Subject: Four-key fidget clicker

Hello,

We'd like you to design a pocket fidget clicker with four keys, for people who click pens in meetings. It looks like a tiny macropad but has no electronics. We sell to ages 14 and up, with a small-parts warning, and expect to make about 200 a year.

Each key has two positions and stays where it is put, whichever way up the toy is. It clicks alike both ways, and its finger end should move at least 5 mm up or down. The keys work independently. A finger at the end of a key should flip it with 1 to 4 N, whether it pushes square on or straight down. A thumb's full push, 80 N on the middle of a key, must break nothing.

It has to fit a pocket and a palm: at most 45 x 65 mm, 25 mm high with the keys up, and 35 g. It lives indoors and in pockets, up to 45 °C. No grease, please, as it marks clothes. The gap at the end of a moving key must not close on skin. The face under the thumb should be smooth, and buyers choose the colours of body and keys.

Parts and labour should stay under €12.

We're a small workshop with filament and resin printers, a laser cutter, a small lathe and a bench drill. We buy from the usual dealers in fasteners, bearings, switches and magnets. Outside shops mill, mould, cast, bend sheet and wind springs for us.

Regards,
Marta

## Design

**What the thumb asks for**

The lasting load is whatever holds a key in position. The peak load is 80 N on the middle of a key. A key weighs a few grams, so gravity turns it with well under 1 N mm. A hold of about 6 N mm is ample and still leaves a light press square on a key's end, though not straight down.

**Decisions**

1. **Keys that rock.** A latching push-button also has two positions, but each key would need a cam track and a follower, with fine printed features sliding at every press. A bought panel rocker switch is cheap, but commonly swings only 20 to 25°. An end 8.5 mm from its pivot then moves 3 to 4 mm, short of the 5 mm asked. Our own rocker swings 22° each way. Its top edge is 7.45 mm from the centre line, so it moves 2 x 7.45 x sin 22° = 5.6 mm.

2. **Two by two.** Four keys side by side at an 18 mm pitch need 3 x 18 + 22.6 = 76.6 mm, over the limit. Squeezed into 65 mm, the pitch falls to 14.1 mm and the wells to 10.5 mm, which leaves 2.9 mm of key beside the spring's bore, where a 5 mm pivot pin needs 3.3 mm. A 2 x 2 grid at 18 x 25.5 mm gives a body of 40.6 x 55.5 mm.

3. **A steel spring over centre.** A printed flexure would be the cheapest detent, but PLA creeps under lasting load. Instead, a coil spring in each key pushes a 4 mm ball against a crest in the floor, straight below the pivot. At rest the ball bears on one side of the crest; past centre it runs down the other side and throws the key over. The spring has 0.45 mm wire, 4 mm outside diameter, six working coils and a free length of 10 mm, for about 1.5 N/mm. Wire of 0.5 mm would give 2.5 N/mm and a crisper click, but a finger pushing straight down would then need an estimated 5 to 6 N, against the 4 N allowed. The spring is 8 mm long at rest, which gives 3.0 N. The crest lifts the ball 0.33 mm, which gives 3.5 N. The push meets the bore at 36.8°, with the ball's centre 2.73 mm below the pivot, so the hold is 3.0 x tan 36.8° x 2.73 = 6 N mm.

4. **A crest that turns.** A printed ridge is free, but a steel ball touches it at a point. With 3.5 N on a 2 mm crest radius, the Hertz pressure is about 160 MPa, far beyond PLA. The ball would also slide on it, and we may not grease it. A 681XZZ ball bearing, 1.5 x 4 x 2 mm, makes a hardened crest that rolls under the ball. Steel on steel comes to about 1650 MPa, against some 4200 allowed for bearing steel. Its 1.5 x 10 mm axle lies in a half-round cradle, into which the ball presses it.

5. **Two stub pins per key.** The spring's bore runs through the pivot axis, so one long pin can't pass. Printed stubs of 3 mm would stand the bending, at 38.5 N x 0.83 mm / 2.65 mm³ = 12 MPa, but would print over air, and their ragged side would rub in its arch at every click. Steel dowels, 3 x 5 mm, are glued into the key and stand out 1.7 mm. With 2 mm dowels a hard press would load the holes to an estimated 41 MPa; these bring it to 41 x 2 / 3 = 27 MPa.

6. **Bearings split between case and floor.** The spring lifts the pins against arches in the case. A hard press sets them down in saddles on six posts of the floor; the two middle posts serve two keys each. The play is 0.3 mm. The posts also locate the floor.

7. **Bosses, not pin ends, guide the key.** A boss round each pin runs 0.15 mm from the well's wall. The outer pins end 0.4 mm short of their slots and neighbouring inner pins stand 0.5 mm apart, so no pin end rubs.

8. **Ends that don't nip.** The key's ends are close to arcs about the pivot, so the end gap at the rim stays between about 0.5 and 0.8 mm through the swing, give or take 0.15 mm of play. The raised end's lower corner stays about 2 mm below the rim, so no hole opens under it.

9. **Printed PLA and PETG.** Three moulds at even €1,500 each would add over €22 to each of the first year's 200 toys. Printing needs no tools and takes any filament colour. Aluminium would more than double the housing's weight, and it needs milling. Case and floor are PLA. The rockers are PETG: at 45 °C PLA keeps some 30 MPa, barely above the 27 in their pin holes, while PETG keeps some 34.

**Making it**

- **Case:** black PLA as standard, printed rim up on its joint face. Slots have 45° shoulders and short arches, so nothing needs support. The two screw pilots, 1.35 mm, are drilled to size.
- **Floor:** the same PLA, underside on the bed, posts up, solid. The rounded edge starts at about 44° from vertical and the countersinks at 45°.
- **Rocker:** white PETG as standard, finger face on the bed, which makes it smooth and stands the bore upright. It is solid round the pins, with sparse infill elsewhere. The pin holes are drilled in line in a jig, with a slot drill that leaves their ends flat; a common drill's point would come within 0.3 mm of the spring's bore.
- **Spring:** wound to order, with closed ends.
- **Bought:** 4 balls, 4 bearings without grease, 4 axles, 8 pivot pins and 2 countersunk thread-forming screws, 1.7 x 10 mm.

**Putting it together**

1. Glue two pins into each rocker. A 1.7 mm slotted spacer on each boss sets how far they stand out, whatever their length.
2. Press a bearing onto the middle of each axle and glue the axles into the floor.
3. Lay the case rim down on a frame that leaves the wells free, and drop in the rockers.
4. Add springs and balls. With the spring free, a ball's centre is 4.7 mm below the pivot; the rocker's nose reaches 5.3 mm, so the ball stays in.
5. Lower the floor. Its posts are 5.8 mm tall and the rollers meet the balls about 2.2 mm before closing, so the posts already guide it. Closing takes about 4 x 3.5 = 14 N.
6. Drive the screws, which reach 7 mm into the case. Click every key both ways.

**Check against the brief**

- **Four independent keys, two positions:** independence is met, as the keys share no moving part; two positions only are not yet shown. Friction may let a key that is eased slowly to the middle stand there, within an estimated 7° of centre, as 3 mm pins rub at a larger radius than 2 mm ones. The pins' arches need a slicker lining, such as PTFE, which is then to be tested.
- **Holds any way up:** met, 6 N mm against well under 1 N mm from gravity.
- **Same click both ways:** the detent and stops are symmetric; the sound is to be tested.
- **Travel of 5 mm:** met, 5.6 mm.
- **Flips with 1 to 4 N:** met by estimate square on; straight down it stays open. The spring lifts each key through its play, which adds about a degree of tilt and raises the hold to an estimated 6.6 N mm. Square on the raised edge that takes an estimated 1.7 N with friction. Straight down, the lever is only 7.45 cos 22° - 8.8 sin 22° = 3.6 mm, or 3.4 mm with that extra degree. If friction is high, a 2.5 N/mm spring would need 6 N there, and ours needs 0.6 x 6 = 3.6 N. The 3 mm pins rub 0.5 mm further out than 2 mm ones, which adds about 0.4 x 4 N x 0.5 mm / 3.6 mm = 0.2 N, for 3.8 N in all, or 4.0 N on the 3.4 mm lever. Further in it rises fast: 1 mm from the edge the lever is 2.7 mm, for about 3.8 x 3.6 / 2.7 = 5 N, and 4 mm from the edge a downward press only loads the stop. The cause is one flat, steep finger face, which must become longer or lower; the 65 mm limit leaves 9.5 mm for the two rows together. Both presses are to be measured, as the 3.8 N rests on guessed friction.
- **80 N on the middle:** met by calculation, to be tested. Each pin takes (80 - 3) / 2 = 38.5 N. On its shortest seat, 1.05 mm, that is 12 MPa in the saddle. The rocker's pin hole sees an estimated 27 MPa at worst, against about 45 for solid PETG, so the rockers are printed solid round their pins, which adds some 2 g. The same push on a key's side edge puts about 85% on one pin, for 27 x 0.85 / 0.5 = 46 MPa, and would just exceed that, but the brief asks only for a push on the middle. A desk or palm must back the floor; if only the case is held, the two screws take the push, which is to be tested.
- **45 x 65 x 25 mm:** met, 40.6 x 55.5 x 20.6 mm.
- **35 g:** met by estimate, 28 g with sparse infill in the case and the rest of the rockers. Printed solid throughout, the toy would come to about 38 g and miss.
- **45 °C:** met for the lasting spring load, as PLA is good to about 50 °C and the case's arches, which also take the push of the stops, each carry only about 2.5 N / (3 x 1.05 mm²) = 0.8 MPa, and by calculation for the 80 N push. At that heat the rockers' PETG, which softens only near 80 °C, keeps about three quarters of its strength, 0.75 x 45 = 34 MPa against 27 in the pin holes. The floor's PLA keeps about two thirds, some 30 MPa against 12 in the saddles. The hot push is still to be tested. A hot car will warp it.
- **No grease:** met. None is added, and the bearings are ordered dry, as shielded ones usually come with a little inside.
- **No nipping at the ends:** met by the gaps above. At the sides, a key pushed to the end of its play clears the wall by 0.25 mm, and its bosses touch.
- **Smooth face, free colours:** met by the print direction and filament.
- **€12:** not shown; bought parts, springs, printing, drilling and assembly must be priced before release. Printing without tools, four identical rockers and stock steel parts serve it; the wound springs and drilled holes work against it.

There is no seal, so pocket lint can get in. Two screws undo the floor for cleaning.

design.py (build123d, millimetres) builds the pieces and their assembly, and ends with product, the parts list, where each made piece names the folder of its shop programs. Its other words: bodies: what moves as one, the first standing still; joins: how the copies of a body hold; joints: a tree, each at 0 in the pose drawn; holds_by: the pair that keeps a setting, or hand, or load; stops: copies that meet at the end of a range; followers: pushed along until they touch; springs: their two ends; order: each copy with the way it comes from, and how far; show: about six seconds of the product at work; carries: the load of its use; yearly: how many are made in a year; spec: the ratings, loads, sizes and flows of such a product.

FILE: design.py
"""Four-rocker fidget clicker: in each key a sprung ball snaps over a roller in the floor."""
from math import asin, cos, degrees, radians, sin, sqrt

from build123d import *


# Housing: four barrel-sided pods that merge
PITCH_X, PITCH_Y = 18, 25.5
POD_W, POD_L, POD_R = 22.6, 30, 6.8
HEIGHT, WAIST_Z = 13.4, 7.4
RIM_INSET, RIM_R = 3, 1
FOOT_INSET = 3
FLOOR_T, FLOOR_EDGE = 3.2, 0.16  # the floor is a plate of its own, whose top layer is square
WELL_W, WELL_L, WELL_R = 14.4, 22.5, 2.4
WELL_ARC = 11.7  # under the rim a well's ends are arcs about the pivot

# Rocker: its origin is the pivot, about which its arched ends turn
PIVOT_Z, TILT = 9.6, 22
KEY_W, KEY_TOP, KEY_EDGE = 13.6, 8.8, 0.3  # KEY_EDGE: the bevel round the finger face
KEEL = 4.6  # underside, below the pivot
KEY_ROWS = [  # z, width, length, corner radius
    (-KEEL, 13, 20.2, 2),
    (0, KEY_W, 22.2, 2),
    (3.4, 13.2, 21, 1.8),
    (6.4, 12.4, 18.4, 1.4),
    (KEY_TOP, 11.5, 15.5, 1),
]

# Pivot: two steel dowels in each rocker, between arches in the case and saddles on the floor's posts
PIN_D, PIN_L, PIN_HOLE_D, PIN_PLAY = 3, 5, 3.05, 0.3
PIN_OUT = 1.7  # from its boss, set within 0.05 by a gauge while the pin is glued
PIN_HOLE_L = 3.65  # deeper than the longest pin (0.25 over) goes in
BOSS_D, BOSS_EDGE = 6, 0.5  # a boss round each pin, with a 45 degree lead-in
SLOT_W, POST_GAP, POST_TOP = 5, 0.15, 0.6  # POST_TOP: below the pivot

# Over-centre detent: the ball rides over a steel roller that turns under it, so it runs dry
BALL_D, BORE_D = 4, 4.4
ROLLER_D, ROLLER_W, HUB_D, RING_GAP = 4, 2, 2.2, 0.1  # a 681XZZ ball bearing
AXLE_D, AXLE_L = 1.5, 10  # an ISO 2338 pin
ROLLER_GAP, GLUE_GAP = 0.3, 0.05
SPRING_D, WIRE, COILS, SPRING_FREE, SPRING_FITTED = 4, 0.45, 6, 10, 8
NOSE_R, NOSE_W = 5.3, 8  # the nose lengthens the bore, so that it holds the ball while the spring is still free

# Countersunk thread-forming screws in the wall between the columns
SCREW_D, SCREW_L, SCREW_LEAD, SCREW_POINT, HEAD_D = 1.7, 10, 0.64, 1.4, 3.2
SCREW_PITCH, HEAD_SUNK = 35, 0.2
PILOT_D, PILOT_L, CLEAR_D = 1.35, 8, 2

DROP = PIVOT_Z - FLOOR_T  # pivot to floor, and so to the roller's axis and the rocker's stop faces
REACH = (BALL_D + ROLLER_D) / 2  # roller's axis to ball's centre
CONTACT = degrees(asin(DROP * sin(radians(TILT)) / REACH))  # at rest, between the bore and the roller's push
BALL_REST = DROP * cos(radians(TILT)) - REACH * cos(radians(CONTACT))
BALL_LIFT = BALL_REST - (DROP - REACH)
SPRING_Z = sqrt((BALL_D / 2) ** 2 - (SPRING_D / 2 - WIRE) ** 2) - BALL_REST  # the ball nests in the end coil
BORE_TOP = SPRING_Z + SPRING_FITTED
BOSS_END = (WELL_W - PIN_PLAY) / 2  # the bosses keep the rocker's sides off the well's walls
PIN_END, SEAT_R = BOSS_END + PIN_OUT, (PIN_D + PIN_PLAY) / 2
SLOT_END = PITCH_X / 2 + POST_GAP  # clear of the pins' ends; two neighbours share their inner slot and post
HEAD_H = (HEAD_D - SCREW_D) / 2
ALONG_X = (0, 90, 0)
ON_BASE = (Align.CENTER, Align.CENTER, Align.MIN)


def pods():
    return GridLocations(PITCH_X, PITCH_Y, 2, 2)


def screws(z):
    return Locations((0, -SCREW_PITCH / 2, z), (0, SCREW_PITCH / 2, z))


def housing():
    """The solid outer form that case and floor share."""
    with BuildSketch() as plan:
        RectangleRounded(POD_W, POD_L, POD_R)
    with BuildPart() as pod:
        with BuildSketch(Plane.XZ) as wall:
            with BuildLine():
                waist, inner = (POD_W / 2, WAIST_Z), POD_W / 2 - POD_R / 2
                shoulder = TangentArc(waist, (POD_W / 2 - RIM_INSET, HEIGHT), tangent=(0, 1))
                belly = TangentArc(waist, (POD_W / 2 - FOOT_INSET, 0), tangent=(0, -1))
                Polyline(shoulder @ 1, (inner, HEIGHT), (inner, 0), belly @ 1)
            make_face()
            fillet(wall.vertices().group_by(Axis.Y)[-1].sort_by(Axis.X)[-1], RIM_R)
        sweep(path=plan.wire())
        with BuildSketch():
            RectangleRounded(POD_W - POD_R, POD_L - POD_R, POD_R / 2)
        extrude(amount=HEIGHT)
    with BuildPart() as body:
        with pods():
            add(pod.part)
        # The underside is one flat face and the middle dip is blind
        Box(PITCH_X + POD_W - 2 * POD_R, PITCH_Y + POD_L - 2 * POD_R, WAIST_Z, align=ON_BASE)
    return body.part


def slot_profile(gap=0):
    """A slot in the well's wall, whose 45 degree shoulders lead a pivot pin to its arch; less a gap, the post in it."""
    half, shoulder = SLOT_W / 2 - gap, SEAT_R - SLOT_W / 2 - gap
    with BuildSketch() as profile:
        Polygon((-half, -DROP), (half, -DROP), (half, shoulder), (0, shoulder + half), (-half, shoulder), align=None)
    return profile.sketch


def make_case():
    with BuildPart() as well:
        Cylinder(WELL_ARC, WELL_W, rotation=ALONG_X)
        fillet(well.edges().filter_by(GeomType.CIRCLE), WELL_R)
        split(bisect_by=Plane.XY)
        with BuildSketch():
            RectangleRounded(WELL_W, WELL_L, WELL_R)
        extrude(amount=HEIGHT)
        # The well and its slots are open downward, where the rocker goes in
        with BuildSketch():
            RectangleRounded(WELL_W, 2 * WELL_ARC, WELL_R)
        extrude(amount=-DROP)
        with BuildSketch(Plane.YZ):
            add(slot_profile())
            Circle(SEAT_R)
        extrude(amount=SLOT_END, both=True)
    with BuildPart() as case:
        add(housing())
        split(bisect_by=Plane.XY.offset(FLOOR_T))
        with Locations((0, 0, PIVOT_Z)), pods():
            add(well.part, mode=Mode.SUBTRACT)
        with screws(FLOOR_T):
            Cylinder(PILOT_D / 2, PILOT_L, align=ON_BASE, mode=Mode.SUBTRACT)
    return case.part


def make_floor():
    # The posts close the pivot bearings from below, take the finger's press and locate the floor
    with BuildPart() as posts:
        with BuildSketch(Plane.YZ.offset(WELL_W / 2)):
            add(slot_profile(POST_GAP))
            split(bisect_by=Plane.XZ.offset(POST_TOP))
            Circle(SEAT_R, mode=Mode.SUBTRACT)
        extrude(amount=SLOT_END - POST_GAP - WELL_W / 2)
        mirror(about=Plane.YZ)
    with BuildPart() as floor:
        add(housing())
        split(bisect_by=Plane.XY.offset(FLOOR_T - FLOOR_EDGE), keep=Keep.BOTTOM)
        extrude(floor.faces().sort_by(Axis.Z)[-1], amount=FLOOR_EDGE)
        with Locations((0, 0, PIVOT_Z)), pods():
            add(posts.part)
        # A pocket for each roller, and a cradle for its axle
        with Locations((0, 0, FLOOR_T)), pods():
            Cylinder(ROLLER_D / 2 + ROLLER_GAP, ROLLER_W + 2 * ROLLER_GAP, rotation=ALONG_X, mode=Mode.SUBTRACT)
            Cylinder(AXLE_D / 2 + GLUE_GAP, AXLE_L + ROLLER_GAP, rotation=ALONG_X, mode=Mode.SUBTRACT)
        with Locations(Plane.XY.rotated((180, 0, 0))), screws(0):
            CounterSinkHole(CLEAR_D / 2, HEAD_D / 2 + HEAD_SUNK, counter_sink_angle=90)
    return floor.part


def make_rocker():
    track = CenterArc((0, 0), DROP, -90 - TILT, 2 * TILT)  # where the roller passes
    with BuildPart() as bosses:
        Cylinder(BOSS_D / 2, 2 * BOSS_END, rotation=ALONG_X)
        chamfer(bosses.edges().filter_by(GeomType.CIRCLE), BOSS_EDGE)
    with BuildPart() as rocker:
        for z, width, length, corner in KEY_ROWS:
            with BuildSketch(Plane.XY.offset(z)):
                RectangleRounded(width, length, corner)
        loft()
        chamfer(rocker.faces().sort_by(Axis.Z)[-1].edges(), KEY_EDGE)
        add(bosses.part)
        # Two stop faces, each flat on the floor at one end of the swing
        for side in (-1, 1):
            split(bisect_by=Plane.XY.rotated((side * TILT, 0, 0)).offset(-DROP))
        # The nose, the roller's track through it and the spring's bore
        Cylinder(NOSE_R, NOSE_W, rotation=ALONG_X)
        with BuildSketch(Plane.YZ):
            SlotArc(track, ROLLER_D + 2 * ROLLER_GAP)
        extrude(amount=ROLLER_W / 2 + ROLLER_GAP + PIN_PLAY / 2, both=True, mode=Mode.SUBTRACT)
        with Locations((0, 0, -DROP)):
            Cylinder(BORE_D / 2, DROP + BORE_TOP, align=ON_BASE, mode=Mode.SUBTRACT)
        # Blind holes for the pivot pins, flat-bottomed to stay clear of the spring's bore
        with BuildSketch():
            bottom, radius = BOSS_END - PIN_HOLE_L, PIN_HOLE_D / 2
            Polygon((bottom, 0), (PIN_END, 0), (PIN_END, radius), (bottom, radius), align=None)
            mirror(about=Plane.YZ)
        revolve(axis=Axis.X, mode=Mode.SUBTRACT)
    return rocker.part


def make_spring():
    with BuildPart() as spring:
        with BuildSketch():
            Circle(SPRING_D / 2)
            Circle(SPRING_D / 2 - WIRE, mode=Mode.SUBTRACT)
        extrude(amount=SPRING_FITTED)
    return spring.part


def make_ball():
    with BuildPart() as ball:
        Sphere(BALL_D / 2)
    return ball.part


def make_dowel(diameter, length):
    with BuildPart() as dowel:
        Cylinder(diameter / 2, length, align=ON_BASE)
        chamfer(dowel.edges().filter_by(GeomType.CIRCLE), diameter / 10)
    return dowel.part


def make_ring(bore, outside):
    with BuildPart() as ring:
        Cylinder(outside / 2, ROLLER_W)
        Hole(bore / 2)
    return ring.part


def make_screw():
    with BuildPart() as screw:
        with BuildSketch(Plane.XZ):
            Polygon((0, -SCREW_L), (0.15, -SCREW_L), (SCREW_D / 2, SCREW_POINT - SCREW_L), (SCREW_D / 2, -HEAD_H),
                    (HEAD_D / 2, 0), (0, 0), align=None)
        revolve()
        with BuildSketch():  # cross recess
            Rectangle(HEAD_D / 2, 0.4)
            Rectangle(0.4, HEAD_D / 2)
        extrude(amount=-HEAD_H, mode=Mode.SUBTRACT)
    return screw.part


SPOTS = [(column, row) for row in (-1, 1) for column in (-1, 1)]
KEYS = [Location((column * PITCH_X / 2, row * PITCH_Y / 2, PIVOT_Z), (row * TILT, 0, 0)) for column, row in SPOTS]
ROLLERS = [Location((key.position.X, key.position.Y, FLOOR_T), ALONG_X) for key in KEYS]

if __name__ == "__main__":
    rocker, spring, ball, screw = make_rocker(), make_spring(), make_ball(), make_screw()
    pin, axle = make_dowel(PIN_D, PIN_L), make_dowel(AXLE_D, AXLE_L)
    hub, roller = make_ring(AXLE_D, HUB_D), make_ring(HUB_D + RING_GAP, ROLLER_D)
    assembly = Compound(children=[
        Location() * make_case(),  # Case-1
        Location() * make_floor(),  # Floor-1
        *[key * rocker for key in KEYS],  # Rocker
        *[key * Rot(0, side * 90, 0) * Pos(0, 0, PIN_END - PIN_L) * pin for key in KEYS for side in (-1, 1)],  # Pivot pin
        *[key * Pos(0, 0, SPRING_Z) * spring for key in KEYS],  # Spring
        *[key * Pos(0, 0, -BALL_REST) * ball for key in KEYS],  # Ball
        *[place * Pos(0, 0, -AXLE_L / 2) * axle for place in ROLLERS],  # Axle
        *[place * hub for place in ROLLERS],  # Roller hub
        *[place * roller for place in ROLLERS],  # Roller
        *[place * Rot(180, 0, 0) * screw for place in screws(HEAD_SUNK)],  # Screw
    ])


def on_bore(key, z):
    """The point at height z on a key's spring bore."""
    return list((key * Pos(0, 0, z)).position)


def bore_axis(row):
    return [0, -row * sin(radians(TILT)), cos(radians(TILT))]


def pins(n):
    """The left and the right pivot pin of key n."""
    return [f"Pivot pin-{2 * n - 1}", f"Pivot pin-{2 * n}"]


UNITS = [(n, key, row) for n, (key, (_, row)) in enumerate(zip(KEYS, SPOTS), 1)]
SWING = 2 * TILT
ROLL = 2 * (CONTACT - TILT + CONTACT * BALL_D / ROLLER_D)  # a roller's turn in one swing
BEARING = f"ball bearing 681XZZ {AXLE_D} x {ROLLER_D} x {ROLLER_W}, dry"

product = {
    "name": "Four-rocker fidget clicker",
    "yearly": 200,
    "pieces": {
        "Case": {"folder": "case", "material": "PLA", "finish": "black plastic"},
        "Floor": {"folder": "floor", "material": "PLA", "finish": "black plastic"},
        "Rocker": {"folder": "rocker", "material": "PETG", "finish": "white plastic"},
        "Spring": {"folder": "spring", "material": "spring steel", "finish": "steel"},
        "Ball": {"bought": f"BALL {BALL_D}"},
        "Pivot pin": {"bought": f"steel dowel pin {PIN_D} x {PIN_L}", "material": "steel", "finish": "steel"},
        "Axle": {"bought": f"ISO2338 {AXLE_D}x{AXLE_L}"},
        "Roller hub": {"bought": BEARING, "material": "bearing steel 100Cr6", "finish": "steel"},
        "Roller": {"bought": BEARING, "material": "bearing steel 100Cr6", "finish": "steel"},
        "Screw": {"bought": f"countersunk thread-forming screw {SCREW_D} x {SCREW_L}", "material": "steel",
                  "finish": "zinc steel", "threads": [
                      {"male": True, "d": SCREW_D, "pitch": -SCREW_LEAD, "from": [0, 0, -HEAD_H], "to": [0, 0, -SCREW_L]}]},
    },
    "bodies": {
        "housing": ["Case-1", "Floor-1", "Screw-1", "Screw-2"],
        **{f"rocker {n}": [f"Rocker-{n}", f"Spring-{n}", *pins(n)] for n, _, _ in UNITS},
        **{f"ball {n}": [f"Ball-{n}"] for n, _, _ in UNITS},
        **{f"roller {n}": [f"Roller-{n}"] for n, _, _ in UNITS},
    },
    "joins": [
        # Plastic keeps no press fit: a drop of glue holds each pin in its hole, and fills the room behind it
        *[[pin, f"Rocker-{n}", "glue"] for n, _, _ in UNITS for pin in pins(n)],
        *[[f"Roller hub-{n}", f"Axle-{n}", "press"] for n, _, _ in UNITS],
        # A drop of glue at each end keeps an axle in its cradle; in use the ball presses it down
        *[[f"Axle-{n}", "Floor-1", "glue"] for n, _, _ in UNITS],
    ],
    "joints": [
        # The pins stand centred; the spring lifts them through their play, which adds a degree at each stop
        *[{"name": f"key {n}", "type": "hinge", "on": "housing", "moves": f"rocker {n}", "at": on_bore(key, 0),
           "axis": [-row, 0, 0], "range": [0, SWING], "holds_by": [f"Ball-{n}", f"Roller-{n}"]} for n, key, row in UNITS],
        # The range is the stroke that the roller gives the ball; the bore would let it go deeper
        *[{"name": f"detent {n}", "type": "slide", "on": f"rocker {n}", "moves": f"ball {n}",
           "at": on_bore(key, -BALL_REST), "axis": bore_axis(row), "range": [0, BALL_LIFT]} for n, key, row in UNITS],
        *[{"name": f"roll {n}", "type": "hinge", "on": "housing", "moves": f"roller {n}",
           "at": list(ROLLERS[n - 1].position), "axis": [row, 0, 0]} for n, _, row in UNITS],
    ],
    "stops": [{"joint": f"key {n}", "at": end, "between": [f"Rocker-{n}", "Floor-1"]}
              for n, _, _ in UNITS for end in (0, SWING)],
    "followers": [{"joint": f"detent {n}", "between": [f"Ball-{n}", f"Roller-{n}"], "toward": -1}
                  for n, _, _ in UNITS],
    "springs": [{"copy": f"Spring-{n}", "from": [f"ball {n}", on_bore(key, SPRING_Z)],
                 "to": [f"rocker {n}", on_bore(key, BORE_TOP)]} for n, key, _ in UNITS],
    # Built rim down, on a frame that leaves the wells free; the posts guide the floor before it loads the springs
    "order": [
        # Gluing gauge: a slotted spacer, PIN_OUT thick, lies on each boss, and a vise pushes both pins flush with them
        *[{"group": f"pinned rocker {n}", "steps": [
            {"put": [f"Rocker-{n}"]},
            *[{"put": [pin], "from": [side, 0, 0], "travel": 6} for pin, side in zip(pins(n), (-1, 1))],
        ]} for n, _, _ in UNITS],
        *[{"group": f"roller set {n}", "steps": [
            {"put": [f"Axle-{n}"]},
            {"put": [f"Roller hub-{n}", f"Roller-{n}"], "from": [1, 0, 0], "travel": 8},
        ]} for n, _, _ in UNITS],
        {"group": "floor", "steps": [
            {"put": ["Floor-1"]},
            *[{"put": [f"@roller set {n}"], "from": [0, 0, 1], "travel": 10} for n, _, _ in UNITS],
        ]},
        {"put": ["Case-1"]},
        *[{"put": [f"@pinned rocker {n}"], "from": [0, 0, -1], "travel": 25} for n, _, _ in UNITS],
        *[{"put": [f"{piece}-{n}"], "from": [-v for v in bore_axis(row)], "travel": 20}
          for n, _, row in UNITS for piece in ("Spring", "Ball")],
        {"put": ["@floor"], "from": [0, 0, -1], "travel": 15},
        {"put": ["Screw-1", "Screw-2"], "from": [0, 0, -1], "travel": 12},
    ],
    "show": [
        *[{"move": {f"key {n}": SWING, f"roll {n}": ROLL}, "seconds": 0.8} for n in (2, 1, 3, 4)],
        *[{"move": {f"{joint} {n}": 0 for n in pair for joint in ("key", "roll")}, "seconds": 1.2}
          for pair in ((1, 4), (2, 3))],
    ],
    "carries": [{"on": ["Rocker-2"], "newtons": 40}],
    "spec": {"size": [PITCH_X + POD_W, PITCH_Y + POD_L, 20.6], "grams": 28,
             "loads": [{"on": "Rocker-4", "newtons": 80, "way": [-v for v in bore_axis(1)],
                        "at": on_bore(KEYS[3], KEY_TOP)}],  # a thumb's full force, square on a key
             "work": [{"drive": "key 2", "by": "finger", "out": "key 2", "travel": SWING}]},
}
